We are a regional education authority that buys training equipment for vocational schools by open tender. Trainees learn to fly by camera picture in sports halls, close to walls and other people, so we need a very small quadcopter with ducted propellers.

1. Supply 3,000 a year, ready to fly except for the battery. The aim is 140 euro each.
2. Rotor axes are 75 mm apart on the diagonal, the class our courses are written for. The craft is no more than 110 mm square over its guards.
3. It weighs no more than 50 g without battery. It lifts 55 g in all: the battery, and a recording camera that we buy separately with its mount.
4. It uses our three-cell packs: 12.6 V full, 450 mAh, 17 x 18 mm in section, 45 to 60 mm long, XT30 connector. Packs are changed without tools.
5. It hovers for 5 minutes on one pack. Full thrust is at least twice the take-off weight.
6. It sends a live analogue picture at 5.8 GHz to our goggles. The camera can be set by hand from level to at least 25 degrees upward, and stays there.
7. A person brushed by its side is not touched by a blade. No blade touches a flat floor on landing. The motors stop if the 2.4 GHz radio link is lost.
8. It survives falls of 1 m onto a hall floor with its full load. It is also flown outdoors in dry weather, down to -10 °C.
9. A trainee can replace a damaged guard or motor with a screwdriver and no soldering. Motors, propellers and cameras follow sizes that several suppliers sell, so that we can tender for spares.
10. The frame takes control boards with M2 holes on a 16 mm square or a 25.5 mm square; our workshops hold both. Settings are changed over a micro-USB cable without dismantling the craft.

## Design

### What has to be lifted, and what hits the floor

I budget 40 g for the craft. With 55 g of load it takes off at 95 g, or 0.93 N, so each rotor carries 0.23 N in hover and the full-thrust target is 1.9 N in all. A fall of 1 m brings 0.095 x 9.81 x 1 = 0.93 J, possibly onto one guard. Five minutes from 80 % of a 450 mAh pack allow a mean current of 4.3 A.

### How large a propeller fits a 75 mm diagonal

Neighbouring rotor axes are 75/√2 = 53 mm apart. A 51 mm propeller would leave 2 mm between tips, with no room for two guard walls and their gaps. A 31 mm propeller fits easily, but ideal hover power rises as the diameter falls, here by 40/31 = 1.3 times. I take the stock 40 mm three-blade size. Its guard is 44.8 mm outside, which leaves 8.2 mm between neighbours and makes the craft 97.8 mm square.

### Propellers below the plate

The pack is 18 mm high and lies across the craft. Its long sides reach over the edges of the propeller discs. With propellers above the plate, the pack would have to stand clear over them or hang below on legs. I put the propellers below. The pack then lies on top, the guards' lower rims are the landing feet, and the motors sit in the intake air.

A motor measures 9.8 mm from foot to propeller seat, and the hub adds 5 mm. With its foot level with the plate, the hub would end 14.8 mm below and need a guard of about 15 mm. I raise the motor seat 6.8 mm on arched spokes. The hub now ends at 8.0 mm, inside a ring 8.4 mm high.

### Four loose guards on one plate

One moulding could combine all four guards and the centre. It would save screws, but one cracked ring would scrap the frame, and the moulding would be 98 mm square. Separate ducts suit trainee repair. The same part, turned by 90 degrees from corner to corner, fits all four, so one mould makes all 12,000 a year, which serves the price aim.

The ducts are injection moulded in PP, an impact copolymer that stays tough in frost. The ring is about 1 mm thick and widens toward its rim, so it leaves the mould freely. The narrowest bore is 41.4 mm, and the blade tips run about 1 mm from the wall.

The plate is a four-armed star, 72 mm across and 1.5 mm thick. Carbon laminate would be lighter, but the sheet costs more. The mass limit has room, so the price aim decides for aluminium 7075-T6. It is routed from sheet without tooling, tumbled so that no edge cuts strap or wires, and anodised. The estimate for falls, in the check below, finds this plate too weak and leaves its material open.

### Driving the rotors

Each rotor has a bought 1103 brushless motor of 8,000 rpm/V, with no gearing. Its torque constant is 60/(2π x 8,000) = 1.19 mN m/A.

| Condition | Current per motor | Torque |
|---|---|---|
| Hover, estimated | 1.3 A | 1.5 mN m |
| Steady rating | 4 A | 4.8 mN m |
| Full throttle, estimated | 6 A | 7.1 mN m |
| Peak rating | 7 A | 8.3 mN m |

Full throttle is therefore for bursts. Two 1.5 x 4 x 1.2 ball bearings carry each shaft. The propeller is pressed on, and its thrust pushes it home. Diagonal rotors turn alike, so differences in speed give yaw.

### Two boards inside the guards' height

A single board would save a connector, but one burnt motor channel would scrap all the electronics. I use two FR4 boards on the 16 mm pattern. The speed controller, 27.4 x 20 mm, faces outward; the flight controller lies between it and the plate. Nylon screws and spacers hold them. The screw heads end at 8.0 mm, just inside the rims.

The USB socket stands upright in a window of the plate and is reached from the battery side. A second window gives access to the solder points of camera and receiver.

### Holding pack and camera

Two rubber pads, 5 mm thick, keep the pack 3.0 mm off the stack screws and 2.4 mm off the receiver. A hook-and-loop strap passes through the plate's two pointed windows. It lies in a channel 0.7 mm deep under the flight controller.

The camera is the common 14 mm size with M2 side screws. It swings between two cheeks of a moulded PA6 bracket. Stops behind it set level and 30 degrees. At most, 3.5 g acts 12.8 mm ahead of the pivot, which is 0.44 mN m. With friction of 0.2 at a radius of 1.4 mm, under 1 N of squeeze on each cheek holds that. Full thrust, 4.8 N on 95 g, makes the moment five times as large and asks for about 4 N, which an M2 screw gives easily. The guards reach more than 15 mm ahead of the lens, so a flat wall meets them first.

### Wires that let a corner come off

Each motor's three twisted wires cross a side arm on the battery side, pass through its eye and end in a plug on the speed controller. Six wires link the boards in a short loop at the nose. The battery lead is soldered to the speed controller's outer face and leaves below the tail. The video transmitter is taped to the tail, in the rear rotors' intake air. The receiver is taped to the plate's middle, under the pack, and its aerial leaves through the right arm's eye.

### Building and repairing it

1. Thread the strap through the plate. Build the board stack aside on its four screws, set it on the plate, fit the nuts and solder the battery lead.
2. Screw each motor to its duct, push in its plug while the duct is loose, then seat the duct and drive the eight screws that do not hold the bracket.
3. Screw the camera into its bracket and fix both with the other four duct screws, which are longer.
4. Tape on the radio gear and pads, and solder the remaining leads.
5. Test motor directions and signal loss without propellers.
6. Press on the propellers, with an anvil through the motor seat backing each shaft.

A motor comes off with its duct, by three screws and one plug. On a front duct, two of the three also hold the camera bracket.

### Check against the brief

The fuse under point 4, the lens guard under point 6 and the stronger plate under point 8 are not yet in the model that follows, and its release waits for all three.

1. **Price:** not costed; parts, tooling and assembly have to be added up against the 140 euro before release. Flying also takes a hand-held 2.4 GHz transmitter, which is not included: the authority has to say whether the schools own one that suits the receiver. One duct mould and stock motors and propellers serve the price aim; a carbon plate, if point 8 leads to one, will cost more than the aluminium one.
2. **Size:** met, 75 mm diagonal and 97.8 mm square.
3. **Mass and load:** the budget is 40 g; the parts and wires as drawn add up to about 46 g, still under 50 g but 6 % more at take-off than assumed above. To be confirmed by weighing. The 55 g load is taken at the pack. The craft has no fixing of its own for the recording camera's mount. The manual therefore asks for a mount whose foot has slots for the battery strap, which holds it on top of the pack, over the middle; its hold there has to be drop-tested. All added parts, and the components of both boards, which are not drawn, must share the 4 g left.
4. **Pack:** met for all the lengths given, held by the strap and connected by XT30. There is no switch or fuse; pulling the plug isolates the craft. A crushed lead could set the pack alight, so its red wire needs a fuse at the plug that passes 4 x 6 = 24 A at full throttle and 30 A while the rotors speed up. This is missed: a fuse has to be chosen that also blows before a crushed lead overheats, and the sleeve behind the plug, which fits the wire closely, has to make room for it.
5. **Flight:** to be tested. In hover the motors run at part voltage, so together they draw less from the pack than 4 x 1.3 A. An estimated 3 A for the whole craft gives 0.8 x 0.45 x 60/3 = 7 minutes. With the 4 g used up it takes off at 105 g, and 3 x (105/95)^1.5 = 3.5 A leaves 6 minutes. An estimated 1.2 N per rotor gives 4.8 N in free air, less behind plate and spokes, against 2 x 0.105 x 9.81 = 2.1 N.
6. **Picture and tilt:** 0 to 30 degrees, met. Range and holding in a crash are to be tested. At full tilt the lens is almost level with the pack's top, so it is exposed when the craft lands inverted. The bracket needs a bow that takes this blow.
7. **Guarding:** met from the side, as the blades turn within 3 to 8 mm below the plate and the ring covers 0 to 8.4 mm. On a flat floor the hubs have 0.4 mm to spare at rest. In landing the motors sink on their spokes; how far has to be worked out, and the rings made higher if 0.4 mm is too little. Fingers can still reach the blades from above and below. A warning of this is printed on each duct's outer wall, which is flamed first because PP does not hold ink untreated, and the manual has the motors stopped by radio and the plug pulled before anyone reaches for the craft. The soft battery lead stands 0.2 mm below the rims, and its plug 1.8 mm until it is led up to the pack, so they touch the floor first. Stopping on signal loss is to be tested.
8. **Falls and frost:** missed by estimate for a fall onto one rim, otherwise to be tested, and the main risk. An arm is estimated to yield at 28 N on a duct's rim. At 105 g, absorbing 1.03 J at that force takes 37 mm of travel, so a fall onto one rim will probably leave the arm bent. Carbon laminate about 2.5 mm thick weighs no more and at equal strength bears 28 x (2.5/1.5)² = 78 N, but 1.03 J at that force still takes 13 mm of travel, and laminate breaks where aluminium bends. A plate that survives has to be worked out, with longer screws and new ways for the wires if it is thicker, and drop-tested with the full load.
9. **Repair:** met for guards, by three duct screws, four motor screws and one plug. The receiver lies under the pack because on the right arm it would leave only 4.0 mm of the eye's length for a plug 3.2 mm thick beside the other motor's lead. A bare spare motor would miss the need: no soldering is needed, but the propeller must be pressed onto the new shaft over an anvil. I therefore supply spare motors with a propeller already pressed on, for either direction, and then a screwdriver is enough. Their direction can no longer be tested on a bare shaft, so they come with the plug fitted and its wires in the same order as on the first motors. Spare motors tendered elsewhere must come the same way. Motor, propeller and camera are stock sizes, met. The motor plugs run above their steady catalogue current at full throttle; their heating is to be tested, and their maker has to release them for bursts of 6 A and for 7.5 A while the rotors speed up, or a stronger plug must replace them.
10. **Boards:** 16 mm met. 25.5 mm met for mounting, with boards up to 30 mm wide between the ducts. The nuts of this pattern reach 20.0 mm from the plate's middle. The pads are therefore notched round the side nuts, the transmitter starts at 20.6 mm, and the bracket's tie has a hexagonal hole for the front nut, which goes in before the bracket. The transmitter's wires are laid beside the rear nut. On the right arm the receiver would overlap a nut by 0.4 mm, and farther out it would close the eye to the motor plugs, so it lies in the middle. USB is reached once the pack is off. That is missed for a 25.5 mm board with its socket at the edge, which faces a duct; such a board needs an upright socket. Which boards the workshops hold has still to be asked.

design.py (build123d, millimetres) builds the pieces and their assembly, and ends with product, the parts list, where each made piece names the folder of its shop programs. Part 1 of 2:

FILE: design.py
"""75 mm ducted pusher quadcopter, lying on its back: nose toward -y, propellers toward +z."""

import cmath
import math

from build123d import *


# ---- Layout. Heights count from the deck, the plate's face that carries ducts and boards.
WHEELBASE = 75
ROTOR = WHEELBASE / 2 / math.sqrt(2)
DECK = 20.7  # above the floor
CORNERS = [(1, 1), (1, -1), (-1, 1), (-1, -1)]  # rotors 1 to 4: rear right, front right, rear left, front left
PROP_ANGLES = [84, 90, 189, 134]
BELL_ANGLES = [30, 50, 32, 24]

# ---- Plate
PLATE_T = 1.5
PLATE_REACH = 36
PLATE_BAY_R = 21.2
PLATE_CORNER_R = 1
EYE_FROM, EYE_TO, EYE_W, EYE_R = 20.5, 33.6, 6.4, 1.6
STACK_PITCH = 16  # 16 x 16 board pattern
WHOOP_PITCH = 25.5  # 25.5 x 25.5 board pattern, turned 45 degrees
M2_CLEAR = 2.2
DUCT_SCREW_CLEAR = 1.4
WINDOW_HALF, WINDOW_SHOULDER, WINDOW_TIP = 4.9, 13, 15.8  # pointed windows toward nose and tail
USB_WINDOW, WIRE_WINDOW = (4.2, 9), (4.8, 10)
STRAP_FRONT, STRAP_REAR = -3.6, 9.8  # the bridge between the pointed windows
STRAP_CHANNEL = (8.6, 0.7)  # sinks the strap under the flight controller

# ---- Duct
RING_H = 8.4  # it stands on the rims, which keep the hubs off the ground
RING_FOOT = (20.8, 21.8)  # inner and outer radius on the deck
RING_THROAT = (20.7, 1.6)  # radius, height
RING_RIM = (21.4, 22.4)
SPOKES, SPOKE_W, SPOKE_BLEND = 5, 1.3, 1.8
SEAT_R, SEAT_T, SEAT_TOP = 7.2, 1.2, -6.8
SPOKE_BACK = [(6.9, SEAT_TOP), (13, -0.9), (21.3, 2.6)]  # radius, height
SPOKE_BELLY = [(SEAT_R, SEAT_TOP - SEAT_T), (13.7, -2.4), (21.3, 1)]
NOTCH_W, NOTCH_H = 4.8, 1
SEAT_BORE = 3.6
SPOT_FACE_D, SPOT_FACE = 3.8, 0.2  # under the motor screws' heads
SEAT_VENT = (4.7, 2.4, 1.5)  # radius, length, width
LUG_CIRCLE, LUG_SPREAD, LUG_R, LUG_T, LUG_PILOT = 19.5, 62, 2.2, 2, 0.9
SPIGOT_D, SPIGOT_H, SPIGOT_SEAT_D = 2.4, 0.5, 2.7  # locates the lug in the plate and lengthens its thread
LUG_BLEND = 0.5
LUG_FLARE = 12  # degrees of the ring to each side
LUG_ANGLES = (-LUG_SPREAD, 0, LUG_SPREAD)

PROP_D, BLADES, BLADE_ROOT_R = 40, 3, 0.25
HUB_D, HUB_H, HUB_DRAFT = 9, 5, 0.7
HUB_WALL, HUB_BOSS_D = 0.7, 3.2
HUB_FLOOR = 1.1
HUB_BORE = 1.49  # tight on the 1.5 shaft: it holds about 35 N and three times the peak torque
HUB_HOLE_PITCH, HUB_HOLE_D, HUB_HOLE_ANGLE = 5, 2, -65
BLADE_LAND = 0.2  # at both edges
AEROFOIL = [(0, 0), (0.05, 0.5), (0.15, 0.85), (0.32, 1), (0.55, 0.85), (0.8, 0.45), (1, 0)]  # share of the chord, share of the thickness beyond the land
# station, leading edge y and z, trailing edge y and z, camber, thickness
BLADE_ROWS = [(3, 2.6, 0.8, -1.9, 4.2, 0.4, 1.3),
              (6.5, 4.1, 0.7, -1.4, 4.3, 0.5, 1.1),
              (10, 5.5, 0.6, -1.2, 4.2, 0.5, 0.85),
              (13.5, 5.2, 0.6, -1.9, 3.8, 0.5, 0.65),
              (17, 3.4, 0.8, -3.2, 3.2, 0.4, 0.5),
              (20.5, 1, 1.2, -4.5, 2.5, 0.2, 0.4)]

# ---- Motor 1103; heights count from its foot
MOTOR_PCD, FOOT_W, FOOT_H = 9, 3.6, 2  # four M2 on a 9 mm circle
BASE_D = 7
TUBE_D, TUBE_TOP, TUBE_LAND, TUBE_COLLAR = 5, 6.6, 3.4, 5.6
BEARING_D, BEARING_W, BEARING_LOW = 4, 1.2, 1  # 681X, 1.5 x 4 x 1.2
BALLS, BALL_D, BALL_CIRCLE, RACE_GAP = 7, 0.6, 2.75, 0.4
STATOR_D, STATOR_H, STATOR_Z, SLOTS = 11, 3, 3.2, 9
YOKE_D, TOOTH_W, SHOE_T, SLOT_MOUTH = 6, 0.9, 0.4, 0.8
COIL_TURNS = [(3.4, 0.5), (4, 0.65), (4.6, 0.7)]  # radius, build
BELL_D, BELL_WALL, BELL_FROM, BELL_TO = 13.6, 0.4, 2.7, 6.5
MAGNETS, MAGNET_T, MAGNET_ARC = 12, 0.7, 25
CAP_SPOKES, CAP_SPOKE_W, CAP_RIM_TOP, CAP_BOSS_D = 5, 1.3, 7.3, 5.6
MOTOR_H, SHAFT_D, SHAFT_OUT, SHAFT_TAIL = 9.8, 1.5, 4.8, 0.2
SHIM_D, SHIM_T, CLIP_D, CLIP_T, CLIP_GROOVE = 2.3, 0.1, 2.8, 0.3, 1.2
TAB_W, TAB_T = 3.2, 0.4
SLEEVE_FROM, SLEEVE_TO, SLEEVE_W, SLEEVE_T = 4.7, 10.8, 4.2, 1.9

# ---- Board stack
SPACER_D, SPACER_LOW, SPACER_HIGH = 4, 1.5, 3
FC_T = 0.8
ESC_T = 1.2
FC_Z = SPACER_LOW
ESC_Z = FC_Z + FC_T + SPACER_HIGH
BOARD_HALF, BOARD_CORNER = 10, 1
FC_TAB, FC_TAB_HALF = 11, 4.6
ESC_QUARTER = [(9, 10), (10, 9), (10, 7), (13.7, 6.3), (13.7, 1.3), (12.4, 0)]
MOTOR_PINS_X, MOTOR_PINS_Y, MOTOR_PITCH, MOTOR_PIN_HOLE = 12.7, 3.2, 1.25, 0.5  # PicoBlade, three pins
MOTOR_SOCKET = (5.5, 5.5, 3.5)  # depth, width, height
MOTOR_SOCKET_MOUTH = 4.45  # from the pins
MOTOR_PLUG, MOTOR_PLUG_FLANGE = (3.2, 4.3, 2.4), (0.8, 5, 3.2)
LINK_PITCH = 1  # JST SH, six pins
LINK_SOCKET, LINK_MOUTH_Y = (4.3, 8, 2.9), -9.7
LINK_PLUG, LINK_PLUG_FLANGE, LINK_PLUG_EAR = (3, 6.8, 1.9), (2, 9, 2.8), 1
USB_SOCKET, USB_X = (2.5, 7.5, 4.9), 8.8
USB_LEGS = [(-1.075, 2.8, 1.2), (-1.075, -2.8, 1.2), (1.075, 0, 1.6)]  # x, y, length of its slots
USB_SLOT_W = 0.5
BOOT_BUTTON = (4.5, 7.7)  # pressed with a pin through the plate, beside the receiver
BATTERY_PAD_X, BATTERY_PAD_Y = 2.5, 8.1
BATTERY_PAD_HOLE = 1.8  # under the solder
WIRE_HOLE = 0.6
SIDE_PAD_X, SIDE_PAD_PITCH = -9, 1.3  # soldered through a window of the plate
CAMERA_PADS_Y, RADIO_PADS_Y = -2 * SIDE_PAD_PITCH, 2 * SIDE_PAD_PITCH
VTX_PAD_X, VTX_PAD_Y, VTX_PAD_PITCH = -2.2, 9, 1.4

# ---- Camera and its bracket
CAMERA_Y, CAMERA_Z, CAMERA_TILT, CAMERA_TILT_MAX = -19, -12.5, 10, 30  # the tilt's end
CAMERA_W, CAMERA_L, CAMERA_TAPPED = 14, 8.4, 3  # 14 mm class, M2 side screws
CAMERA_SEAM, CAMERA_BOSS_X, CAMERA_BOSS_Z = -2.4, 4.6, 0.6  # from the pivot: the back cover's joint, and two rings toward the plate
LOCK_RING_D, LOCK_RING_L, LOCK_FLUTES = 11, 1.8, 48
LENS_THREAD, LENS_PITCH, SENSOR_DEPTH = 7, 0.35, 4.8  # M7 lens
NECK_D, LENS_D, LENS_L, LENS_FRONT = 8, 12.3, 4.5, 12.8
GLASS_D, GLASS_SUNK, BEZEL_D = 8.6, 1, 10.6
CHEEK_T, BRACKET_FOOT_T, BRACKET_FOOT_R = 2, 2.5, 2.3
BRACKET_ROOT, BRACKET_DRAFT, ARCH_Z = -PLATE_T - BRACKET_FOOT_T, 0.6, -9.8
CHEEK = [(-30.2, BRACKET_ROOT), (-23.2, -17.4), (-15.5, -17.4), (-12.8, -12), (-14.5, -6.5), (-17.5, -9.4), (-22.6, ARCH_Z), (-26.2, BRACKET_ROOT)]  # y, height
POST_RIB_X, POST_RIB_H, POST_RIB_T = 11.1, 9, 1.8
TIE_Y, TIE_W, TIE_RING_R = -18, 3.4, 3.8  # the ring holds the front nut of a 25.5 board
POST_X, POST_T = 5.6, 2.4

# ---- Radio gear, battery seat and lead
VTX_Y, VTX_SIZE, VTX_T = 26.8, 12.4, 2.6  # on the tail, behind the pack and in the rear rotors' intake air
RECEIVER_AT, RECEIVER_SIZE, RECEIVER_T = (-1, 1.6), 10, 2.6  # under the pack, within the strap's loop
BATTERY_Y, BATTERY_W, BATTERY_H = 1.4, 17, 18  # section of a 3S pack, 45 to 60 long, which lies across the craft
PAD_X, PAD_L, PAD_WIDTHS, PAD_T, PAD_R = 15.2, 5, (14, 11), 5, 1  # firm rubber on each side arm holds the pack 3 off screws and USB socket
STRAP_W, STRAP_T, STRAP_L = 8, 0.8, 120  # the 3S pack takes 80 of its length, the rest laps
STRAP_SAG, STRAP_LAP_Z = -19, -9.5
XT30_AT, XT30_TURN = (-3, 63.8, 7.6), 3
XT30_W, XT30_H, XT30_L, XT30_PITCH = 10.2, 5.2, 10.6, 5  # XT30, male
XT30_COLLAR, XT30_GRIP = 1.2, 2.2
XT30_RECESS, XT30_SOCKET, XT30_PIN_D = 1.4, 6.2, 2
LEAD_D, SHRINK_L, SHRINK_LEAN = 2.6, 10.6, 0.6
SHRINK_ROWS = [(XT30_RECESS, 3.1), (-1.6, 3.1), (-2.6, 2.85), (-3.8, 3.5), (-SHRINK_L, 3.2)]  # station, diameter
BAND_D, BAND_L = 3.9, 2.4
STRIPPED_D, STRIPPED_L = 1.6, 2.6  # the wire's end, with its solder
MOTOR_WIRE_D, CAMERA_WIRE_D, SIGNAL_WIRE_D, TWIST = 0.9, 0.8, 0.6, 9

# ---- Screws
M2_HEAD_D, M2_HEAD_H = 3.5, 1.3  # JIS B1111 pan head
NYLON_HEAD_D, NYLON_HEAD_H = 3.7, 1.5
STACK_SCREW_L, MOTOR_SCREW_L, CAMERA_SCREW_L = 10, 3, 4
TAPPING_D, TAPPING_HEAD_D, TAPPING_HEAD_H, DUCT_SCREW_L, BRACKET_SCREW_L = 1.2, 2.3, 1, 3.5, 6
NUT_AF, NUT_H = 4, 1.6
NUT_ROOM = 2.8  # radius that the battery pads leave free round a nut of the 25.5 pattern

ON_FLOOR = (Align.CENTER, Align.CENTER, Align.MIN)


def polar(radius, angle):
    return radius * math.cos(math.radians(angle)), radius * math.sin(math.radians(angle))


def duct_place(sx, sy):
    """A duct on the deck, its middle lug toward the centre."""
    return Pos(sx * ROTOR, sy * ROTOR) * Rot(0, 0, math.degrees(math.atan2(-sy, -sx)))


LUGS = [tuple((duct_place(*corner) * Pos(*polar(LUG_CIRCLE, a))).position)[:2] for corner in CORNERS for a in LUG_ANGLES]
BRACKET_LUGS = [(x, y) for x, y in LUGS if y < -WHEELBASE / 8]
STACK_HOLES = [(sx * STACK_PITCH / 2, sy * STACK_PITCH / 2) for sx, sy in CORNERS]
WHOOP_HOLES = [polar(WHOOP_PITCH / math.sqrt(2), a) for a in range(0, 360, 90)]
CHEEK_FACE = Plane((CAMERA_W / 2, 0, ARCH_Z), z_dir=Vector(1, 0, 0).rotate(Axis.Y, -BRACKET_DRAFT))  # toward the camera
CAMERA_PADS, RADIO_PADS = ([(SIDE_PAD_X, middle + k * SIDE_PAD_PITCH) for k in (-1, 0, 1)] for middle in (CAMERA_PADS_Y, RADIO_PADS_Y))
VTX_PADS = [(VTX_PAD_X + (k - 1.5) * VTX_PAD_PITCH, VTX_PAD_Y) for k in range(4)]


# ---------------------------------------------------------------- frame

def plate_outline():
    # each arm ends in an arc that runs tangent into the lobes under two lugs
    lug = Vector(max(LUGS)[0], abs(max(LUGS)[1]))
    short = PLATE_REACH - lug.X
    radius = (short**2 + lug.Y**2 - LUG_R**2) / (2 * (short - LUG_R))
    touch = lug + (lug - Vector(PLATE_REACH - radius, 0)).normalized() * LUG_R
    with BuildSketch() as outline:
        with BuildLine():
            bay = [Vector(ROTOR, ROTOR) + Vector(polar(PLATE_BAY_R, 225 - a)) for a in LUG_ANGLES]
            quarter = [Vector(touch.X, -touch.Y), Vector(PLATE_REACH, 0), touch, *bay, Vector(touch.Y, touch.X)]
            for angle in range(0, 360, 90):
                points = [point.rotate(Axis.Z, angle) for point in quarter]
                ThreePointArc(*points[:3])
                Line(*points[2:4])
                ThreePointArc(*points[3:6])
                Line(*points[5:])
        make_face()
        with Locations(*LUGS):
            Circle(LUG_R)
        bays = [v for v in outline.vertices() if abs(math.hypot(abs(v.X) - ROTOR, abs(v.Y) - ROTOR) - PLATE_BAY_R) < 0.01]
        fillet(bays, PLATE_CORNER_R)
    return outline.sketch


def plate_windows():
    with BuildSketch() as eye:
        with Locations(((EYE_FROM + EYE_TO) / 2, 0)):
            Rectangle(EYE_TO - EYE_FROM, EYE_W)
        fillet(eye.vertices().group_by(Axis.X)[-1], EYE_R)
        fillet(eye.vertices().group_by(Axis.X)[0], EYE_W / 2 - 0.2)
    with BuildSketch() as windows:
        for side, root in ((-1, STRAP_FRONT), (1, STRAP_REAR)):
            corners = [(WINDOW_HALF, root), (WINDOW_HALF, side * WINDOW_SHOULDER), (0, side * WINDOW_TIP), (-WINDOW_HALF, side * WINDOW_SHOULDER), (-WINDOW_HALF, root)]
            Polygon(*corners[::side], align=None)
        fillet(windows.vertices(), PLATE_CORNER_R)
        for x, size in ((USB_X, USB_WINDOW), (SIDE_PAD_X, WIRE_WINDOW)):
            with Locations((x, 0)):
                RectangleRounded(*size, PLATE_CORNER_R)
        with PolarLocations(0, 4):
            add(eye.sketch)
    return windows.sketch


def make_plate():
    """Four-armed star; its deck face lies on z = 0."""
    with BuildPart() as plate:
        extrude(plate_outline(), amount=-PLATE_T, dir=(0, 0, 1))
        extrude(plate_windows(), amount=-PLATE_T, dir=(0, 0, 1), mode=Mode.SUBTRACT)
        with BuildSketch(), Locations((0, (STRAP_FRONT + STRAP_REAR) / 2)):
            Rectangle(STRAP_CHANNEL[0], STRAP_REAR - STRAP_FRONT + 2 * PLATE_CORNER_R)
        extrude(amount=-STRAP_CHANNEL[1], mode=Mode.SUBTRACT)
        with Locations(*STACK_HOLES, *WHOOP_HOLES, BOOT_BUTTON):
            Hole(M2_CLEAR / 2)
        with Locations(*LUGS):
            CounterBoreHole(DUCT_SCREW_CLEAR / 2, SPIGOT_SEAT_D / 2, SPIGOT_H)
    return plate.part


def make_duct():
    """Guard ring, five arched spokes, motor seat and three lugs, in one shot."""
    buried = RING_FOOT[0] + 0.05  # where spokes and lugs run into the ring
    with BuildPart() as duct:
        # spokes and seat: a bowl, opened between the spokes
        with BuildSketch(Plane.XZ):
            with BuildLine():
                ThreePointArc(*SPOKE_BACK)
                ThreePointArc(*SPOKE_BELLY)
                Line(SPOKE_BACK[-1], SPOKE_BELLY[-1])
                Polyline(SPOKE_BACK[0], (0, SEAT_TOP), (0, SEAT_TOP - SEAT_T), SPOKE_BELLY[0])
            make_face()
        revolve(axis=Axis.Z)
        with BuildSketch(Plane.XY.offset(SEAT_TOP - SEAT_T)) as windows:
            Circle(buried)
            Circle(SEAT_R + 0.1, mode=Mode.SUBTRACT)
            with PolarLocations(0, SPOKES, 180):
                Rectangle(RING_RIM[1], SPOKE_W, align=(Align.MIN, Align.CENTER), mode=Mode.SUBTRACT)
            fillet(windows.vertices(), SPOKE_BLEND)
        extrude(amount=2 * RING_H, mode=Mode.SUBTRACT)
        # ring, with its inlet lip toward the deck
        with BuildSketch(Plane.XZ):
            with BuildLine():
                TangentArc(RING_THROAT, (RING_FOOT[0], 0), tangent=(0, -1))
                Polyline((RING_FOOT[0], 0), (RING_FOOT[1], 0), (RING_RIM[1], RING_H), (RING_RIM[0], RING_H), RING_THROAT)
            make_face()
        revolve(axis=Axis.Z)
        # a notch in the ring's foot under each spoke
        for k in range(SPOKES):
            angle = 180 + k * 360 / SPOKES
            with BuildSketch(Plane(polar(RING_THROAT[0] - 0.5, angle), x_dir=polar(1, angle + 90), z_dir=polar(1, angle))) as notch:
                Trapezoid(NOTCH_W, NOTCH_H, 45, align=(Align.CENTER, Align.MIN))
                fillet(notch.vertices().group_by(Axis.Y)[-1], 1)
            extrude(amount=3, mode=Mode.SUBTRACT)
        # lugs
        for angle in LUG_ANGLES:
            with BuildSketch(Plane.XY.rotated((0, 0, angle))):
                with BuildLine():
                    nose = CenterArc((LUG_CIRCLE, 0), LUG_R, 110, 140)
                    left = TangentArc(nose @ 0, polar(buried, LUG_FLARE), tangent=-(nose % 0))
                    right = TangentArc(nose @ 1, polar(buried, -LUG_FLARE), tangent=nose % 1)
                    ThreePointArc(left @ 1, (buried + 0.5, 0), right @ 1)
                make_face()
            extrude(amount=LUG_T, dir=(0, 0, 1))
        fillet([edge for edge in duct.edges().filter_by_position(Axis.Z, LUG_T - 0.01, LUG_T + 0.01) if all(math.hypot((edge @ t).X, (edge @ t).Y) > RING_THROAT[0] for t in (0, 0.5, 1))], LUG_BLEND)
        with BuildSketch(), Locations(*[polar(LUG_CIRCLE, a) for a in LUG_ANGLES]):
            Circle(SPIGOT_D / 2)
        extrude(amount=-SPIGOT_H)
        with Locations(*[(*polar(LUG_CIRCLE, a), LUG_T) for a in LUG_ANGLES]):
            Hole(LUG_PILOT / 2, LUG_T + SPIGOT_H)
        # motor pattern
        with BuildSketch(Plane.XY.offset(SEAT_TOP)):
            Circle(SEAT_BORE / 2)
            with PolarLocations(MOTOR_PCD / 2, 4, 45):
                Circle(M2_CLEAR / 2)
            with PolarLocations(SEAT_VENT[0], 4):
                SlotOverall(*SEAT_VENT[1:])
        extrude(amount=-SEAT_T, mode=Mode.SUBTRACT)
        with BuildSketch(Plane.XY.offset(SEAT_TOP - SEAT_T)), PolarLocations(MOTOR_PCD / 2, 4, 45):
            Circle(SPOT_FACE_D / 2)
        extrude(amount=SPOT_FACE, mode=Mode.SUBTRACT)
    return duct.part


def blade_line(row, lift):
    """Points from the leading to the trailing edge of a blade section: lift 1 its pressure face, -1 its back, 0 its mean line."""
    x, nose_y, nose_z, tail_y, tail_z, camber, thick = row
    nose, tail = Vector(x, nose_y, nose_z), Vector(x, tail_y, tail_z)
    steep = (tail - nose).length / (nose_y - tail_y)
    return [nose + (tail - nose) * share + Vector(0, 0, steep * (lift * (BLADE_LAND + full * (thick - BLADE_LAND)) / 2 - 4 * camber * share * (1 - share))) for share, full in AEROFOIL]


def blade_curve(row, lift):
    return Edge.make_spline(blade_line(row, lift), parameters=[share for share, _ in AEROFOIL])


def blade_section(row):
    face, back = blade_curve(row, 1), blade_curve(row, -1)
    return Face(Wire([face, Edge.make_line(face @ 1, back @ 1), back, Edge.make_line(back @ 0, face @ 0)]))


def make_propeller_ccw():
    """Turns anticlockwise seen from +z and blows toward +z."""
    with BuildPart() as blade:
        loft([blade_section(row) for row in BLADE_ROWS])
        Cylinder(PROP_D / 2, 3 * HUB_H, mode=Mode.INTERSECT)
    with BuildPart() as propeller:
        with BuildSketch():
            Circle(HUB_D / 2)
        extrude(amount=HUB_H, taper=HUB_DRAFT)
        with PolarLocations(0, BLADES):
            add(blade.part)
        fillet([edge for edge in propeller.edges(Select.NEW) if edge.geom_type == GeomType.BSPLINE], BLADE_ROOT_R)
        holes = [polar(side * HUB_HOLE_PITCH / 2, HUB_HOLE_ANGLE) for side in (1, -1)]
        # two pockets beside the bosses of bore and spare holes
        depth = HUB_H - HUB_FLOOR
        lean = depth * math.tan(math.radians(HUB_DRAFT))
        with BuildPart(mode=Mode.SUBTRACT), Locations((0, 0, HUB_FLOOR)):
            Cone(HUB_D / 2 - HUB_WALL - lean, HUB_D / 2 - HUB_WALL, depth, align=ON_FLOOR)
            with Locations((0, 0), *holes):
                Cone(HUB_BOSS_D / 2 + lean, HUB_BOSS_D / 2, depth, align=ON_FLOOR, mode=Mode.SUBTRACT)
        with BuildSketch(Plane.XY.offset(HUB_H)):
            with Locations(*holes):
                Circle(HUB_HOLE_D / 2)
        extrude(amount=-HUB_H, taper=HUB_DRAFT, mode=Mode.SUBTRACT)
        Hole(HUB_BORE / 2)
        Cone(HUB_BORE / 2 + 0.3, HUB_BORE / 2 - 0.1, 0.4, align=ON_FLOOR, mode=Mode.SUBTRACT)  # lead-in
    return propeller.part


def make_propeller_cw():
    with BuildPart() as propeller:
        add(make_propeller_ccw())
        mirror(about=Plane.XZ, mode=Mode.REPLACE)
    return propeller.part


def make_camera_bracket():
    """Two arches on four feet, tied behind the nose's eye; z = 0 is the deck."""
    front, rear = sorted((lug for lug in BRACKET_LUGS if lug[0] > 0), key=lambda lug: lug[1])
    back, outer, lean = CAMERA_Y + CAMERA_L / 2, CAMERA_W / 2 + CHEEK_T, math.tan(math.radians(BRACKET_DRAFT))
    with BuildPart() as bracket:
        with BuildSketch(Plane.YZ.offset(outer)) as cheek:
            Polygon(*CHEEK, align=None)
            fillet(cheek.vertices().group_by(Axis.Y)[0], 3)
            fillet([v for v in cheek.vertices() if CAMERA_Z + 1 < v.Y < CAMERA_Z + 4], 1.5)
        extrude(amount=2 * CHEEK_T, dir=(-1, 0, 0))
        split(bisect_by=CHEEK_FACE)
        # the camera's back meets the post's upright face when level, and its slope at full tilt
        crest = CAMERA_Z + CAMERA_L / 2 * math.tan(math.radians(CAMERA_TILT_MAX / 2))
        slope = [(back + run, crest - run / math.tan(math.radians(CAMERA_TILT_MAX))) for run in ((BRACKET_ROOT - crest) * lean, POST_T - 1)]
        tip = slope[1][1]
        with BuildPart():
            with BuildSketch(Plane.YZ.offset(outer)):
                Polygon((back, BRACKET_ROOT), *slope, (back + POST_T - (BRACKET_ROOT - tip) * lean, tip), (back + POST_T, BRACKET_ROOT), align=None)
            extrude(amount=outer, dir=(-1, 0, 0))
            split(bisect_by=Plane((POST_X, 0, BRACKET_ROOT), z_dir=CHEEK_FACE.z_dir))
        with BuildSketch(Plane.XZ.offset(-back - POST_T / 2)):
            Polygon((outer, BRACKET_ROOT), (outer, BRACKET_ROOT - POST_RIB_H), (POST_RIB_X, BRACKET_ROOT), align=None)
        extrude(amount=POST_RIB_T / 2, both=True)
        # feet and tie
        with BuildSketch(Plane.XY.offset(-PLATE_T)):
            with Locations(front, rear):
                Circle(BRACKET_FOOT_R)
            with Locations((outer, front[1])):
                Rectangle(CHEEK_T + 0.3, CHEEK[-1][0] - front[1], align=(Align.MAX, Align.MIN))
            SlotArc(Edge.make_line(rear, (CAMERA_W / 2, TIE_Y)), TIE_W)
            with Locations((POST_X, back + POST_T)):
                Rectangle(POST_RIB_X - POST_X, back + POST_T - TIE_Y - TIE_W / 2, align=(Align.MIN, Align.MAX))
            with Locations((0, TIE_Y)):
                Rectangle(CAMERA_W / 2, TIE_W, align=(Align.MIN, Align.CENTER))
        extrude(amount=-BRACKET_FOOT_T)
        with Locations(*[(x, y, -PLATE_T) for x, y in (front, rear)]):
            Hole(DUCT_SCREW_CLEAR / 2 + 0.05, BRACKET_FOOT_T)
        with Locations(Pos(0, CAMERA_Y, CAMERA_Z) * Rot(0, 90, 0)):
            Hole(M2_CLEAR / 2)
        mirror(about=Plane.YZ)
        # the tie widens round a hexagonal hole for the front nut of a 25.5 board
        with BuildSketch(Plane.XY.offset(-PLATE_T)), Locations(WHOOP_HOLES[3]):
            Circle(TIE_RING_R)
        extrude(amount=-BRACKET_FOOT_T)
        with BuildSketch(Plane.XY.offset(-PLATE_T)), Locations(WHOOP_HOLES[3]):
            RegularPolygon(NUT_AF / 2 + 0.15, 6, major_radius=False)
        extrude(amount=-BRACKET_FOOT_T, mode=Mode.SUBTRACT)
    return bracket.part


def pad_corners():
    """Narrows toward +x, as the arm does."""
    return [(-PAD_L / 2, -PAD_WIDTHS[0] / 2), (PAD_L / 2, -PAD_WIDTHS[1] / 2), (PAD_L / 2, PAD_WIDTHS[1] / 2), (-PAD_L / 2, PAD_WIDTHS[0] / 2)]


def make_battery_pad():
    with BuildPart() as pad:
        with BuildSketch() as outline:
            Polygon(*pad_corners(), align=None)
            fillet(outline.vertices(), PAD_R)
            with Locations((WHOOP_HOLES[0][0] - PAD_X, 0)):
                Circle(NUT_ROOM, mode=Mode.SUBTRACT)
        extrude(amount=PAD_T)
    return pad.part


def make_battery_strap():
    """Lies in the deck's channel, passes through both pointed windows and laps on itself."""
    floor, neck, seat = -STRAP_CHANNEL[1], -PLATE_T - STRAP_T, -PLATE_T - PAD_T
    front = BATTERY_Y - BATTERY_W / 2
    rear = front + BATTERY_W + STRAP_SAG - (seat - BATTERY_H) + STRAP_T
    with BuildPart() as strap:
        with BuildSketch(Plane.YZ) as loop:
            with BuildSketch(mode=Mode.PRIVATE) as room:
                Polygon((STRAP_REAR, neck), (STRAP_REAR, floor), (STRAP_FRONT, floor), (STRAP_FRONT, neck), (front, seat), (front, STRAP_SAG), (rear, STRAP_SAG), (rear, STRAP_LAP_Z + 1), align=None)
                fillet(room.vertices().filter_by_position(Axis.Y, STRAP_SAG, seat), 3)
            offset(room.sketch, 2 * STRAP_T, mode=Mode.ADD)
            with Locations((0, STRAP_LAP_Z)):
                Rectangle(STRAP_L, STRAP_L, align=(Align.CENTER, Align.MAX), mode=Mode.INTERSECT)  # the lap
            offset(room.sketch, STRAP_T, mode=Mode.ADD)
            add(room.sketch, mode=Mode.SUBTRACT)
        extrude(amount=STRAP_W / 2, both=True)
    return strap.part


# ---------------------------------------------------------------- motor: foot on z = 0, lead toward +x

def make_motor_base():
    with BuildPart() as base:
        with BuildSketch():
            Circle(BASE_D / 2)
            for angle in (45, -45):
                SlotCenterToCenter(MOTOR_PCD, FOOT_W, rotation=angle)
        extrude(amount=FOOT_H)
        with BuildSketch():
            Rectangle(BELL_D / 2, TAB_W, align=(Align.MIN, Align.CENTER))  # tab under the lead
        extrude(amount=TAB_T)
        Cylinder(TUBE_COLLAR / 2, STATOR_Z, align=ON_FLOOR)
        Cylinder(TUBE_D / 2, TUBE_TOP, align=ON_FLOOR)
        with Locations((0, 0, TUBE_TOP)):
            CounterBoreHole(TUBE_LAND / 2, BEARING_D / 2, BEARING_W)
        Cylinder(BEARING_D / 2, BEARING_LOW + BEARING_W, align=ON_FLOOR, mode=Mode.SUBTRACT)
        with PolarLocations(MOTOR_PCD / 2, 4, 45):
            Hole(1)
    return base.part


def make_stator_core():
    with BuildPart() as core:
        with BuildSketch(Plane.XY.offset(STATOR_Z)):
            Circle(STATOR_D / 2)
            Circle(STATOR_D / 2 - SHOE_T, mode=Mode.SUBTRACT)
            with PolarLocations(STATOR_D / 2, SLOTS, 180 / SLOTS):
                Rectangle(2, SLOT_MOUTH, mode=Mode.SUBTRACT)
            with PolarLocations(0, SLOTS):
                Rectangle(STATOR_D / 2 - SHOE_T / 2, TOOTH_W, align=(Align.MIN, Align.CENTER))
            Circle(YOKE_D / 2)
            Circle(TUBE_D / 2, mode=Mode.SUBTRACT)
        extrude(amount=STATOR_H)
    return core.part


def make_winding():
    """Nine coils, each drawn as three layers of turns, and the ring of their connections."""
    with BuildPart() as coil:
        for radius, build in COIL_TURNS:
            with BuildSketch(Plane.YZ.offset(radius)):
                with Locations((0, STATOR_Z + STATOR_H / 2)):
                    RectangleRounded(TOOTH_W + 2 * build, STATOR_H + 2 * build, build + 0.1)
                    Rectangle(TOOTH_W, STATOR_H, mode=Mode.SUBTRACT)
            extrude(amount=0.3, both=True)
    with BuildPart() as winding:
        with PolarLocations(0, SLOTS):
            add(coil.part)
        with BuildSketch(Plane.XY.offset(STATOR_Z - 0.8)):
            Circle(COIL_TURNS[0][0] + 0.15)
            Circle(COIL_TURNS[0][0] - 0.15, mode=Mode.SUBTRACT)
        extrude(amount=0.45)
    return winding.part


def make_bearing_outer():
    with BuildPart() as ring:
        Cylinder(BEARING_D / 2, BEARING_W, align=ON_FLOOR)
        Hole((BALL_CIRCLE + RACE_GAP) / 2)
        with Locations((0, 0, BEARING_W / 2)):
            Torus(BALL_CIRCLE / 2, BALL_D / 2 + 0.02, mode=Mode.SUBTRACT)
    return ring.part


def make_bearing_inner():
    """The inner ring with its balls."""
    with BuildPart() as ring:
        Cylinder((BALL_CIRCLE - RACE_GAP) / 2, BEARING_W, align=ON_FLOOR)
        with Locations((0, 0, BEARING_W / 2)), PolarLocations(BALL_CIRCLE / 2, BALLS, 20):
            Sphere(BALL_D / 2)
        Hole(SHAFT_D / 2)
    return ring.part


def make_bell_cap():
    boss, rim = CAP_BOSS_D / 2, BELL_D / 2 - BELL_WALL - MAGNET_T
    with BuildPart() as cap:
        with BuildSketch(Plane.XZ):
            Polygon((SHAFT_D / 2, TUBE_TOP), (SHIM_D / 2, TUBE_TOP), (SHIM_D / 2, CAP_RIM_TOP), (boss, CAP_RIM_TOP + 0.4), (rim, CAP_RIM_TOP - 0.5),
                    (rim, STATOR_Z + STATOR_H), (BELL_D / 2 - BELL_WALL, STATOR_Z + STATOR_H), (BELL_D / 2 - BELL_WALL, BELL_TO), (BELL_D / 2, BELL_TO),
                    (BELL_D / 2, CAP_RIM_TOP - 0.25), (BELL_D / 2 - 0.25, CAP_RIM_TOP), (rim + 0.2, CAP_RIM_TOP + 0.2), (boss, MOTOR_H - 1.2),
                    (boss, MOTOR_H), (SHAFT_D / 2, MOTOR_H), align=None)
        revolve(axis=Axis.Z)
        with BuildSketch(Plane.XY.offset(BELL_TO)) as windows:
            Circle(rim - 0.05)
            Circle(boss + 0.2, mode=Mode.SUBTRACT)
            with PolarLocations(0, CAP_SPOKES):
                Rectangle(BELL_D / 2, CAP_SPOKE_W, align=(Align.MIN, Align.CENTER), mode=Mode.SUBTRACT)
            fillet(windows.vertices(), 0.5)
        extrude(amount=MOTOR_H, mode=Mode.SUBTRACT)
    return cap.part


def make_bell_ring():
    with BuildPart() as ring:
        with BuildSketch(Plane.XY.offset(BELL_FROM)):
            Circle(BELL_D / 2)
            Circle(BELL_D / 2 - BELL_WALL, mode=Mode.SUBTRACT)
        extrude(amount=BELL_TO - BELL_FROM)
    return ring.part


def make_magnet():
    with BuildPart() as magnet:
        with BuildSketch(Plane.XZ):
            with Locations((BELL_D / 2 - BELL_WALL, STATOR_Z)):
                Rectangle(MAGNET_T, STATOR_H, align=(Align.MAX, Align.MIN))
        revolve(axis=Axis.Z, revolution_arc=MAGNET_ARC)
    return magnet.part


def make_motor_shaft():
    with BuildPart() as shaft:
        with Locations((0, 0, SHAFT_TAIL)):
            Cylinder(SHAFT_D / 2, MOTOR_H + SHAFT_OUT - SHAFT_TAIL, align=ON_FLOOR)
        chamfer(shaft.edges().filter_by(GeomType.CIRCLE), 0.15)
        with BuildSketch(Plane.XY.offset(BEARING_LOW - SHIM_T)):
            Circle(SHAFT_D)
            Circle(CLIP_GROOVE / 2, mode=Mode.SUBTRACT)
        extrude(amount=-CLIP_T, mode=Mode.SUBTRACT)
    return shaft.part


def make_shaft_shim():
    with BuildPart() as shim:
        with BuildSketch(Plane.XY.offset(BEARING_LOW)):
            Circle(SHIM_D / 2)
            Circle(SHAFT_D / 2, mode=Mode.SUBTRACT)
        extrude(amount=-SHIM_T)
    return shim.part


def make_shaft_clip():
    with BuildPart() as clip:
        with BuildSketch(Plane.XY.offset(BEARING_LOW - SHIM_T)):
            Circle(CLIP_D / 2)
            Circle(CLIP_GROOVE / 2, mode=Mode.SUBTRACT)
            Rectangle(CLIP_D, CLIP_GROOVE - 0.2, align=(Align.MIN, Align.CENTER), mode=Mode.SUBTRACT)
        extrude(amount=-CLIP_T)
    return clip.part


def make_motor_sleeve():
    """Heat-shrink over the joints of winding and lead."""
    with BuildPart() as sleeve:
        for x, wide in ((SLEEVE_FROM, SLEEVE_W), (SLEEVE_TO - 2, SLEEVE_W), (SLEEVE_TO, SLEEVE_W - 0.6)):
            with BuildSketch(Plane.YZ.offset(x)):
                with Locations((0, TAB_T + SLEEVE_T / 2)):
                    RectangleRounded(wide, SLEEVE_T, 0.8)
        loft(ruled=True)
    return sleeve.part


# ---------------------------------------------------------------- boards and connectors

def esc_outline():
    half = [(x, -y) for x, y in ESC_QUARTER] + ESC_QUARTER[-2::-1]
    with BuildSketch() as outline:
        Polygon(*half, *[(-x, -y) for x, y in half], align=None)
        fillet(outline.vertices(), BOARD_CORNER)
    return outline.sketch


def fc_outline():
    edge, cut = BOARD_HALF, BOARD_HALF - BOARD_CORNER
    with BuildSketch() as outline:
        Polygon((cut, -edge), (edge, -cut), (edge, -FC_TAB_HALF - 1), (FC_TAB, -FC_TAB_HALF), (FC_TAB, FC_TAB_HALF), (edge, FC_TAB_HALF + 1), (edge, cut),
                (cut, edge), (-cut, edge), (-edge, cut), (-edge, -cut), (-cut, -edge), align=None)
        fillet(outline.vertices(), BOARD_CORNER)
    return outline.sketch


def make_speed_controller():
    with BuildPart() as board:
        extrude(esc_outline(), amount=ESC_T, dir=(0, 0, 1))
        with Locations(*STACK_HOLES):
            Hole(M2_CLEAR / 2)
        with Locations(*[(sx * MOTOR_PINS_X, sy * MOTOR_PINS_Y) for sx, sy in CORNERS]), GridLocations(0, MOTOR_PITCH, 1, 3):
            Hole(MOTOR_PIN_HOLE / 2)
        with Locations((BATTERY_PAD_X, BATTERY_PAD_Y), (-BATTERY_PAD_X, BATTERY_PAD_Y)):
            Hole(BATTERY_PAD_HOLE / 2)
    return board.part


def make_flight_controller():
    with BuildPart() as board:
        extrude(fc_outline(), amount=FC_T, dir=(0, 0, 1))
        with Locations(*STACK_HOLES):
            Hole(M2_CLEAR / 2)
        with Locations(*CAMERA_PADS, *VTX_PADS, *RADIO_PADS):
            Hole(WIRE_HOLE / 2)
        with BuildSketch():
            for x, y, length in USB_LEGS:
                with Locations((USB_X + x, y)):
                    SlotOverall(length, USB_SLOT_W, rotation=90)
        extrude(amount=FC_T, mode=Mode.SUBTRACT)
    return board.part


def socket_shell(size, plug):
    """Hangs under z = 0; its mouth lies on x = 0 and faces +x."""
    with BuildPart() as shell:
        Box(*size, align=(Align.MAX, Align.CENTER, Align.MAX))
        with Locations((0, 0, -size[2] / 2)):
            Box(plug[0], plug[1] + 0.1, plug[2] + 0.1, align=(Align.MAX, Align.CENTER, Align.CENTER), mode=Mode.SUBTRACT)
        chamfer(shell.faces().sort_by(Axis.X)[-1].inner_wires()[0].edges(), 0.2)
    return shell.part


def plug_body(size, flange, ways, pitch, wire):
    """Its nose points to -x, its shoulder lies on x = 0."""
    with BuildPart() as plug:
        Box(*size, align=(Align.MAX, Align.CENTER, Align.CENTER))
        chamfer(plug.faces().sort_by(Axis.X)[0].edges(), 0.25)
        Box(*flange, align=(Align.MIN, Align.CENTER, Align.CENTER))
        with BuildSketch(Plane.YZ.offset(flange[0])):
            with GridLocations(pitch, 0, ways, 1):
                Rectangle(wire + 0.1, wire + 0.5)  # mouths of the crimp chambers
        extrude(amount=-0.4, mode=Mode.SUBTRACT)
    return plug.part


def make_motor_socket():
    with BuildPart() as socket:
        add(socket_shell(MOTOR_SOCKET, MOTOR_PLUG))
        with Locations((-1.9, 0, 0)):
            Box(1.2, 0.9, 1.4, mode=Mode.SUBTRACT)  # latch window
            Box(1.6, 0.9, 0.4, align=(Align.MAX, Align.CENTER, Align.CENTER), mode=Mode.SUBTRACT)  # the groove behind it
        with Locations((-MOTOR_SOCKET_MOUTH, 0)), GridLocations(0, MOTOR_PITCH, 1, 3):
            Cylinder(0.2, ESC_T + 0.4, align=ON_FLOOR)
    return socket.part


def make_motor_plug():
    return plug_body(MOTOR_PLUG, MOTOR_PLUG_FLANGE, 3, MOTOR_PITCH, MOTOR_WIRE_D)


def make_link_socket():
    return socket_shell(LINK_SOCKET, LINK_PLUG)


def make_link_plug():
    length, width, height = LINK_PLUG_FLANGE
    with BuildPart() as plug:
        add(plug_body(LINK_PLUG, LINK_PLUG_FLANGE, 6, LINK_PITCH, SIGNAL_WIRE_D))
        with GridLocations(0, width, 1, 2):
            Box(length - LINK_PLUG_EAR, 2 * LINK_PLUG_EAR, height, align=(Align.MIN, Align.CENTER, Align.CENTER), mode=Mode.SUBTRACT)  # leaves an ear on each side
        with BuildSketch(Plane.XY.offset(height / 2)), Locations((0.6, 0)), GridLocations(0, LINK_PITCH, 1, 6):
            Rectangle(0.8, 0.5)  # windows of the contacts' lances
        extrude(amount=-0.4, mode=Mode.SUBTRACT)
    return plug.part


def make_usb_socket():
    """Hangs under z = 0, its mouth downward."""
    thick, wide, high = USB_SOCKET
    with BuildPart() as socket:
        with BuildSketch() as shell:
            Rectangle(thick, wide)
            chamfer(shell.vertices().group_by(Axis.X)[-1], 0.9)
            fillet(shell.vertices().group_by(Axis.X)[0], 0.3)
        extrude(amount=-high)
        with BuildSketch(Plane.XY.offset(-high)):
            add(shell.sketch_local)
            offset(amount=-0.3)
            with Locations((0.9 - thick / 2, 0)):
                Rectangle(0.6, 5, mode=Mode.SUBTRACT)  # tongue
        extrude(amount=3.5, mode=Mode.SUBTRACT)
        for x, y, length in USB_LEGS:
            with Locations((x, y)):
                Box(0.25, length - USB_SLOT_W, FC_T, align=ON_FLOOR)
    return socket.part


def sleeved_board(size, thick):
    with BuildPart() as unit:
        Box(size, size, thick, align=ON_FLOOR)
        fillet(unit.edges(), 0.7)
    return unit.part


def make_video_transmitter():
    return sleeved_board(VTX_SIZE, VTX_T)


def make_receiver():
    return sleeved_board(RECEIVER_SIZE, RECEIVER_T)


# ---------------------------------------------------------------- camera: pivot at the origin, looking along +z

def make_camera_body():
    with BuildPart() as body:
        Box(CAMERA_W, CAMERA_W, CAMERA_L)
        fillet(body.edges().filter_by(Axis.Z), 1.2)
        with Locations((0, 0, CAMERA_L / 2)):
            Cone(CAMERA_W, LOCK_RING_D / 2 + 1, (CAMERA_W - LOCK_RING_D / 2 - 1) * 1.2, align=(Align.CENTER, Align.CENTER, Align.MAX), mode=Mode.INTERSECT)
            Hole(LENS_THREAD / 2, SENSOR_DEPTH)  # lens thread
        with Locations((0, 0, -CAMERA_L / 2)):
            Box(MOTOR_PLUG[1] - 0.02, MOTOR_PLUG[2], MOTOR_PLUG[0], align=ON_FLOOR, mode=Mode.SUBTRACT)  # socket, PicoBlade with three pins, which grips its plug
        for side in (1, -1):
            with Locations(Pos(side * CAMERA_W / 2, 0, 0) * Rot(0, side * 90, 0)):
                Hole(1, CAMERA_TAPPED)
        with BuildSketch(Plane.XY.offset(CAMERA_SEAM)):
            Rectangle(CAMERA_W, CAMERA_W)
            RectangleRounded(CAMERA_W - 0.4, CAMERA_W - 0.4, 1, mode=Mode.SUBTRACT)
        extrude(amount=-0.2, mode=Mode.SUBTRACT)
        with BuildSketch(Plane.XZ.offset(-CAMERA_W / 2)), Locations((CAMERA_BOSS_X, CAMERA_BOSS_Z), (-CAMERA_BOSS_X, CAMERA_BOSS_Z)):
            Circle(1.1)
            Circle(0.7, mode=Mode.SUBTRACT)
        extrude(amount=0.3, mode=Mode.SUBTRACT)
    return body.part


def make_camera_plug():
    return plug_body(MOTOR_PLUG, MOTOR_PLUG_FLANGE, 3, MOTOR_PITCH, CAMERA_WIRE_D)


def make_camera_lens():
    with BuildPart() as lens:
        with Locations((0, 0, LENS_FRONT - LENS_L)):
            Cylinder(LENS_D / 2, LENS_L, align=ON_FLOOR)
        chamfer(lens.edges().filter_by(GeomType.CIRCLE), 0.4)
        with BuildSketch(Plane.XY.offset(CAMERA_L / 2)):
            Circle(LOCK_RING_D / 2)
            with PolarLocations(LOCK_RING_D / 2, LOCK_FLUTES):
                Circle(0.2, mode=Mode.SUBTRACT)
        extrude(amount=LOCK_RING_L)
        with Locations((0, 0, CAMERA_L / 2)):
            Cylinder(NECK_D / 2, LENS_FRONT - LENS_L - CAMERA_L / 2, align=ON_FLOOR)
        Cylinder(LENS_THREAD / 2, CAMERA_L / 2, align=ON_FLOOR)
        with Locations((0, 0, LENS_FRONT)):
            CounterBoreHole(2, GLASS_D / 2, GLASS_SUNK)
            Hole(BEZEL_D / 2, 0.25)
    return lens.part


def make_camera_glass():
    with BuildPart() as glass:
        with BuildSketch(Plane.XZ):
            with BuildLine():
                Polyline((0, LENS_FRONT + 0.2), (0, LENS_FRONT - GLASS_SUNK), (GLASS_D / 2 - 0.03, LENS_FRONT - GLASS_SUNK), (GLASS_D / 2 - 0.03, LENS_FRONT - 0.6))
                TangentArc((0, LENS_FRONT + 0.2), (GLASS_D / 2 - 0.03, LENS_FRONT - 0.6), tangent=(1, 0))
            make_face()
        revolve(axis=Axis.Z)
    return glass.part


# ---------------------------------------------------------------- battery lead: the plug's back on z = 0, its mouth toward +z

def make_xt30_housing():
    with BuildPart() as housing:
        with BuildSketch() as section:
            Rectangle(XT30_W, XT30_H)
            fillet(section.vertices().group_by(Axis.X)[0], 2)  # the round side is minus
            fillet(section.vertices().group_by(Axis.X)[-1], 0.8)
        extrude(amount=XT30_L)
        for z, depth in ((0, XT30_RECESS), (XT30_L, -XT30_SOCKET)):
            with BuildSketch(Plane.XY.offset(z)):
                add(section.sketch_local)
                offset(amount=-0.5)
            extrude(amount=depth, mode=Mode.SUBTRACT)
        # grip: a sunk band ahead of the collar, and two finger grooves on each side
        with BuildSketch(Plane.XY.offset(XT30_COLLAR)):
            add(section.sketch_local)
            offset(section.sketch_local, -0.15, mode=Mode.SUBTRACT)
        extrude(amount=XT30_GRIP, mode=Mode.SUBTRACT)
        with Locations(*[(0, 0, XT30_COLLAR + share * XT30_GRIP) for share in (0.3, 0.8)]), GridLocations(XT30_W, 0, 2, 1):
            Box(1.2, XT30_H, 0.4 * XT30_GRIP, mode=Mode.SUBTRACT)
        with GridLocations(XT30_PITCH, 0, 2, 1):
            Hole(XT30_PIN_D / 2)
    return housing.part


def make_xt30_pin():
    with BuildPart() as pin:
        Cylinder(XT30_PIN_D / 2, XT30_L - 1, align=ON_FLOOR)
        fillet(pin.edges().sort_by(Axis.Z)[-1], 0.6)
        with Locations((0, 0, XT30_RECESS)):
            Cylinder(LEAD_D / 2, 3, align=(Align.CENTER, Align.CENTER, Align.MAX))  # solder cup
    return pin.part


def make_lead_sleeve():
    """Heat-shrink over cup and wire, necked where the wire is stripped; its tail leans toward +x."""
    cup = SHRINK_ROWS[1][0]
    with BuildPart() as sleeve:
        for mode in (Mode.ADD, Mode.SUBTRACT):
            for z, diameter in SHRINK_ROWS:
                with BuildSketch(Plane.XY.offset(z)):
                    with Locations((SHRINK_LEAN * max(cup - z, 0) / (cup + SHRINK_L), 0)):
                        Circle((diameter if mode == Mode.ADD else LEAD_D + 0.04) / 2)
            loft(ruled=True, mode=mode)
    return sleeve.part


def make_lead_band():
    with BuildPart() as band:
        Cylinder(BAND_D / 2, BAND_L, align=(Align.CENTER, Align.CENTER, Align.MAX))
        chamfer(band.edges().filter_by(GeomType.CIRCLE), 0.2)
        Hole(LEAD_D / 2 + 0.25)
    return band.part


# ---------------------------------------------------------------- fasteners

def pan_screw(diameter, length, head_d, head_h):
    with BuildPart() as screw:
        Cylinder(head_d / 2, head_h, align=ON_FLOOR)
        fillet(screw.edges().sort_by(Axis.Z)[-1], head_h * 0.55)
        Cylinder(diameter / 2, length, align=(Align.CENTER, Align.CENTER, Align.MAX))
        chamfer(screw.edges().sort_by(Axis.Z)[0], diameter * 0.12)
        for plane in (Plane.XZ, Plane.YZ):  # cross recess
            with BuildSketch(plane):
                Polygon((-diameter * 0.15, head_h * 0.2), (diameter * 0.15, head_h * 0.2), (diameter * 0.55, head_h), (-diameter * 0.55, head_h), align=None)
            extrude(amount=diameter * 0.13, both=True, mode=Mode.SUBTRACT)
    return screw.part


def make_stack_screw():
    return pan_screw(2, STACK_SCREW_L, NYLON_HEAD_D, NYLON_HEAD_H)


def make_motor_screw():
    return pan_screw(2, MOTOR_SCREW_L, M2_HEAD_D, M2_HEAD_H)


def make_camera_screw():
    return pan_screw(2, CAMERA_SCREW_L, M2_HEAD_D, M2_HEAD_H)


def make_duct_screw():
    return pan_screw(TAPPING_D, DUCT_SCREW_L, TAPPING_HEAD_D, TAPPING_HEAD_H)


def make_bracket_screw():
    return pan_screw(TAPPING_D, BRACKET_SCREW_L, TAPPING_HEAD_D, TAPPING_HEAD_H)


def make_stack_nut():
    with BuildPart() as nut:
        with BuildSketch():
            RegularPolygon(NUT_AF / 2, 6, major_radius=False)
            Circle(1, mode=Mode.SUBTRACT)
        extrude(amount=NUT_H)
    return nut.part


def spacer(length):
    with BuildPart() as sleeve:
        Cylinder(SPACER_D / 2, length, align=ON_FLOOR)
        Hole(M2_CLEAR / 2)
    return sleeve.part


def make_short_spacer():
    return spacer(SPACER_LOW)


def make_long_spacer():
    return spacer(SPACER_HIGH)


# ---------------------------------------------------------------- wiring

INSULATION = {"red": "#e8352c", "black": "#2a2a2c", "yellow": "#e9c438", "white": "#f2f2f0", "blue": "#8fa9d6", "green": "#1c9c8c", "orange": "#e08a30", "grey": "#c4c6c4"}
FINISHES = {"tinned": "tin", **{name: f"{colour} plastic" for name, colour in INSULATION.items()}}


def wire(diameter, colour, stops, last="frame"):
    """One cable through (point, direction) stops, in deck coordinates; its last stop lies on the body named."""
    through = [["frame", [p.X, p.Y, p.Z + DECK], list(way.normalized())] for p, way in stops]
    through[-1][0] = last
    return {"d": diameter, "finish": FINISHES[colour], "through": through}


def centre_line(points, start, end):
    return Edge.make_spline([Vector(p) for p in points], [Vector(start).normalized(), Vector(end).normalized()], scale=False)


def single(diameter, colour, points, start, end):
    path = centre_line(points, start, end)
    count = max(round(path.length / 3), 3)
    return wire(diameter, colour, [(path @ (k / count), path % (k / count)) for k in range(count + 1)])

def loom(diameter, colours, points, start, end, rows, pitch=TWIST, last="frame"):
    """Wires twisted round one path. At each end they fan out to a row; rows holds the step from wire to wire there."""
    path = centre_line(points, start, end)
    count, steps, fan = len(colours), 4 * round(path.length / 1.3), 4
    rows = [Vector(row) for row in rows]
    frames, side = [], rows[0]
    for k in range(steps + 1):
        ahead = path % (k / steps)
        side = (side - ahead * side.dot(ahead)).normalized()
        frames.append((path @ (k / steps), side, ahead.cross(side)))
    twist = math.atan2(rows[1].dot(frames[-1][2]), rows[1].dot(frames[-1][1]))
    twist += math.tau * round((path.length - fan) / pitch - twist / math.tau)
    ease = lambda t: (1 - math.cos(math.pi * min(max(t, 0), 1))) / 2
    wires = []
    for n, colour in enumerate(colours):
        place, line = n - (count - 1) / 2, []
        for k, (centre, side, up) in enumerate(frames):
            run = path.length * k / steps
            bunched = ease(min(run, path.length - run) / fan)
            flat = place * rows[2 * k > steps].length
            laid = cmath.rect(diameter / 2 / math.sin(math.pi / count), math.pi / 2 - math.tau * place / count)
            spot = (flat * (1 - bunched) + laid * bunched) * cmath.rect(1, twist * min(max((run - fan / 2) / (path.length - fan), 0), 1))
            line.append(centre + side * spot.real + up * spot.imag)
        ways = [Vector(start), *(b - a for a, b in zip(line, line[2:])), Vector(end)]
        wires.append(wire(diameter, colour, list(zip(line, ways))[::4], last))
    return wires


def motor_lead(sx, sy):
    """From the sleeve, under the side arm, up through its eye and inward to the plug."""
    root, low, high = ROTOR - SLEEVE_TO / math.sqrt(2), SEAT_TOP + TAB_T + SLEEVE_T / 2, ESC_Z - MOTOR_SOCKET[2] / 2
    plug = MOTOR_PINS_X + MOTOR_SOCKET_MOUTH + MOTOR_PLUG_FLANGE[0]
    way = [(root, root, low), (18, 16, low), (20.7, 12.3, -5.2), (24.2, 8.2, -4.4), (28.4, 3.5, -4), (31.7, 1.5, -0.5), (29.4, 1.8, 3.3), (24.5, 2.2, high), (plug, MOTOR_PINS_Y, high)]
    return loom(MOTOR_WIRE_D, ["red", "black", "yellow"], [(sx * x, sy * y, z) for x, y, z in way], (-sx, -sy, 0), (-sx, 0, 0), [(0.7 * sx, -0.7 * sy, 0), (0, MOTOR_PITCH, 0)])


def board_link():
    back, high, low = LINK_MOUTH_Y - LINK_PLUG_FLANGE[0], ESC_Z - LINK_SOCKET[2] / 2, FC_Z - LINK_SOCKET[2] / 2
    bend = (high - low) / 2
    return [wire(SIGNAL_WIRE_D, colour, [(Vector(x, back - bend * math.sin(a), low + bend + bend * math.cos(a)), Vector(0, -math.cos(a), -math.sin(a))) for a in (k * math.pi / 4 for k in range(5))])
            for n, colour in enumerate(["yellow", "white", "blue", "green", "red", "black"]) for x in [(n - 2.5) * LINK_PITCH]]


XT30_PLACE = Pos(*XT30_AT) * Rot(0, 0, XT30_TURN) * Rot(-90, 0, 0)
CAMERA_PLACE = Pos(0, CAMERA_Y, CAMERA_Z) * Rot(90 + CAMERA_TILT, 0, 0)


def battery_wire(side, colour, middle):
    on_plug = lambda x, z: (XT30_PLACE * Pos(side * (XT30_PITCH / 2 - x), 0, z)).position
    high = ESC_Z + ESC_T + STRIPPED_D / 2
    stations = [on_plug(0, XT30_RECESS - 3), on_plug(SHRINK_LEAN / 2, -SHRINK_L / 2 - 1), on_plug(SHRINK_LEAN, -SHRINK_L), on_plug(SHRINK_LEAN + 0.15, -SHRINK_L - BAND_L)]
    bare = Vector(side * BATTERY_PAD_X, BOARD_HALF + 0.1, high)
    tip = bare - Vector(0, STRIPPED_L, 0)
    return [single(LEAD_D, colour, [*stations, *[(x, y, high) for x, y in middle], bare], stations[1] - stations[0], (0, -1, 0)),
            wire(STRIPPED_D, "tinned", [(bare, tip - bare), (tip, tip - bare)])]


def harness():
    under = -PLATE_T - VTX_T / 2
    camera_back, camera_in = (CAMERA_PLACE * Pos(0, 0, -CAMERA_L / 2 - MOTOR_PLUG_FLANGE[0])).position, Vector(0, *polar(1, 180 + CAMERA_TILT))
    return [
        *battery_wire(1, "red", [(1.3, 38), (1.4, 24)]),
        *battery_wire(-1, "black", [(-2.1, 38), (-2.3, 24)]),
        *[lead for corner in CORNERS for lead in motor_lead(*corner)],
        *board_link(),
        *loom(CAMERA_WIRE_D, ["red", "black", "yellow"],
              [(SIDE_PAD_X, CAMERA_PADS_Y, FC_Z), (-9.6, -3.3, -1.5), (-11.1, -5.9, -3.4), (-11.8, -8.6, -5), (-11.1, -10.3, -7.6), (-8.2, -10.4, -10), (-4.4, -9.8, -10.9), (-1.2, -10.9, -11.1), camera_back],
              (0, 0, -1), camera_in, [(0, SIDE_PAD_PITCH, 0), (MOTOR_PITCH, 0, 0)], last="camera"),
        *[single(SIGNAL_WIRE_D, colour, [(x, y, FC_Z), (x + 0.6, y, -1.6), (RECEIVER_AT[0] - RECEIVER_SIZE / 2, y, under)], (0, 0, -1), (1, 0, 0))
          for colour, (x, y) in zip(["red", "black", "white"], RADIO_PADS)],
        *loom(SIGNAL_WIRE_D, ["green", "yellow", "black", "red"], [(VTX_PAD_X, VTX_PAD_Y, FC_Z + FC_T), (-1.8, 11.1, 4.4), (-1, 13.2, 2.2), (-0.3, 13.7, -1.2), (-0.1, 15.9, -3), (0, VTX_Y - VTX_SIZE / 2, under)],
              (0, 0, 1), (0, 1, 0), [(VTX_PAD_PITCH, 0, 0), (1, 0, 0)], pitch=40),
        single(1.1, "white", [(RECEIVER_AT[0] + RECEIVER_SIZE / 2, 5.2, under), (9, 4.95, -2.5), (10.9, 6.8, -2.5), (12.7, 8.6, -2.5), (16.2, 8.7, -2.6), (19.2, 6.8, -2.8), (21.3, 4.3, -2.9), (22.9, 1.6, -1.9),
                              (23.4, 0, 2.6), (27, -0.6, 5.6), (31, -1.7, 6.3), (41.8, -6, 7.2)], (1, 0, 0), (1, -0.4, 0.08)),  # receiver's aerial, round the right pad and through the eye
        single(1.1, "grey", [(0, VTX_Y + VTX_SIZE / 2, under), (1.3, 37, under - 0.2), (4, 42, under - 0.2)], (0, 1, 0), (0.3, 1, 0)),  # video aerial
    ]


if __name__ == "__main__":
    deck, flip = Pos(0, 0, DECK), Rot(180, 0, 0)
    ducts = [deck * duct_place(*corner) for corner in CORNERS]
    motors = [place * Pos(0, 0, SEAT_TOP) for place in ducts]
    axes = [deck * Pos(sx * ROTOR, sy * ROTOR, SEAT_TOP) for sx, sy in CORNERS]
    bells = [axis * Rot(0, 0, angle) for axis, angle in zip(axes, BELL_ANGLES)]
    hubs = [axis * Pos(0, 0, MOTOR_H) * Rot(0, 0, angle) for axis, angle in zip(axes, PROP_ANGLES)]
    bearings = [motor * Pos(0, 0, z) for motor in motors for z in (BEARING_LOW, TUBE_TOP - BEARING_W)]
    motor_sockets = [deck * Pos(sx * (MOTOR_PINS_X + MOTOR_SOCKET_MOUTH), sy * MOTOR_PINS_Y, ESC_Z) * Rot(0, 0, 90 - 90 * sx) for sx, sy in CORNERS]
    link_sockets = [deck * Pos(0, LINK_MOUTH_Y, z) * Rot(0, 0, -90) for z in (FC_Z, ESC_Z)]
    camera, xt30 = deck * CAMERA_PLACE, deck * XT30_PLACE
    duct, propeller_ccw, propeller_cw = make_duct(), make_propeller_ccw(), make_propeller_cw()
    base, core, winding, motor_sleeve = make_motor_base(), make_stator_core(), make_winding(), make_motor_sleeve()
    outer, inner, cap, ring, magnet = make_bearing_outer(), make_bearing_inner(), make_bell_cap(), make_bell_ring(), make_magnet()
    shaft, shim, clip = make_motor_shaft(), make_shaft_shim(), make_shaft_clip()
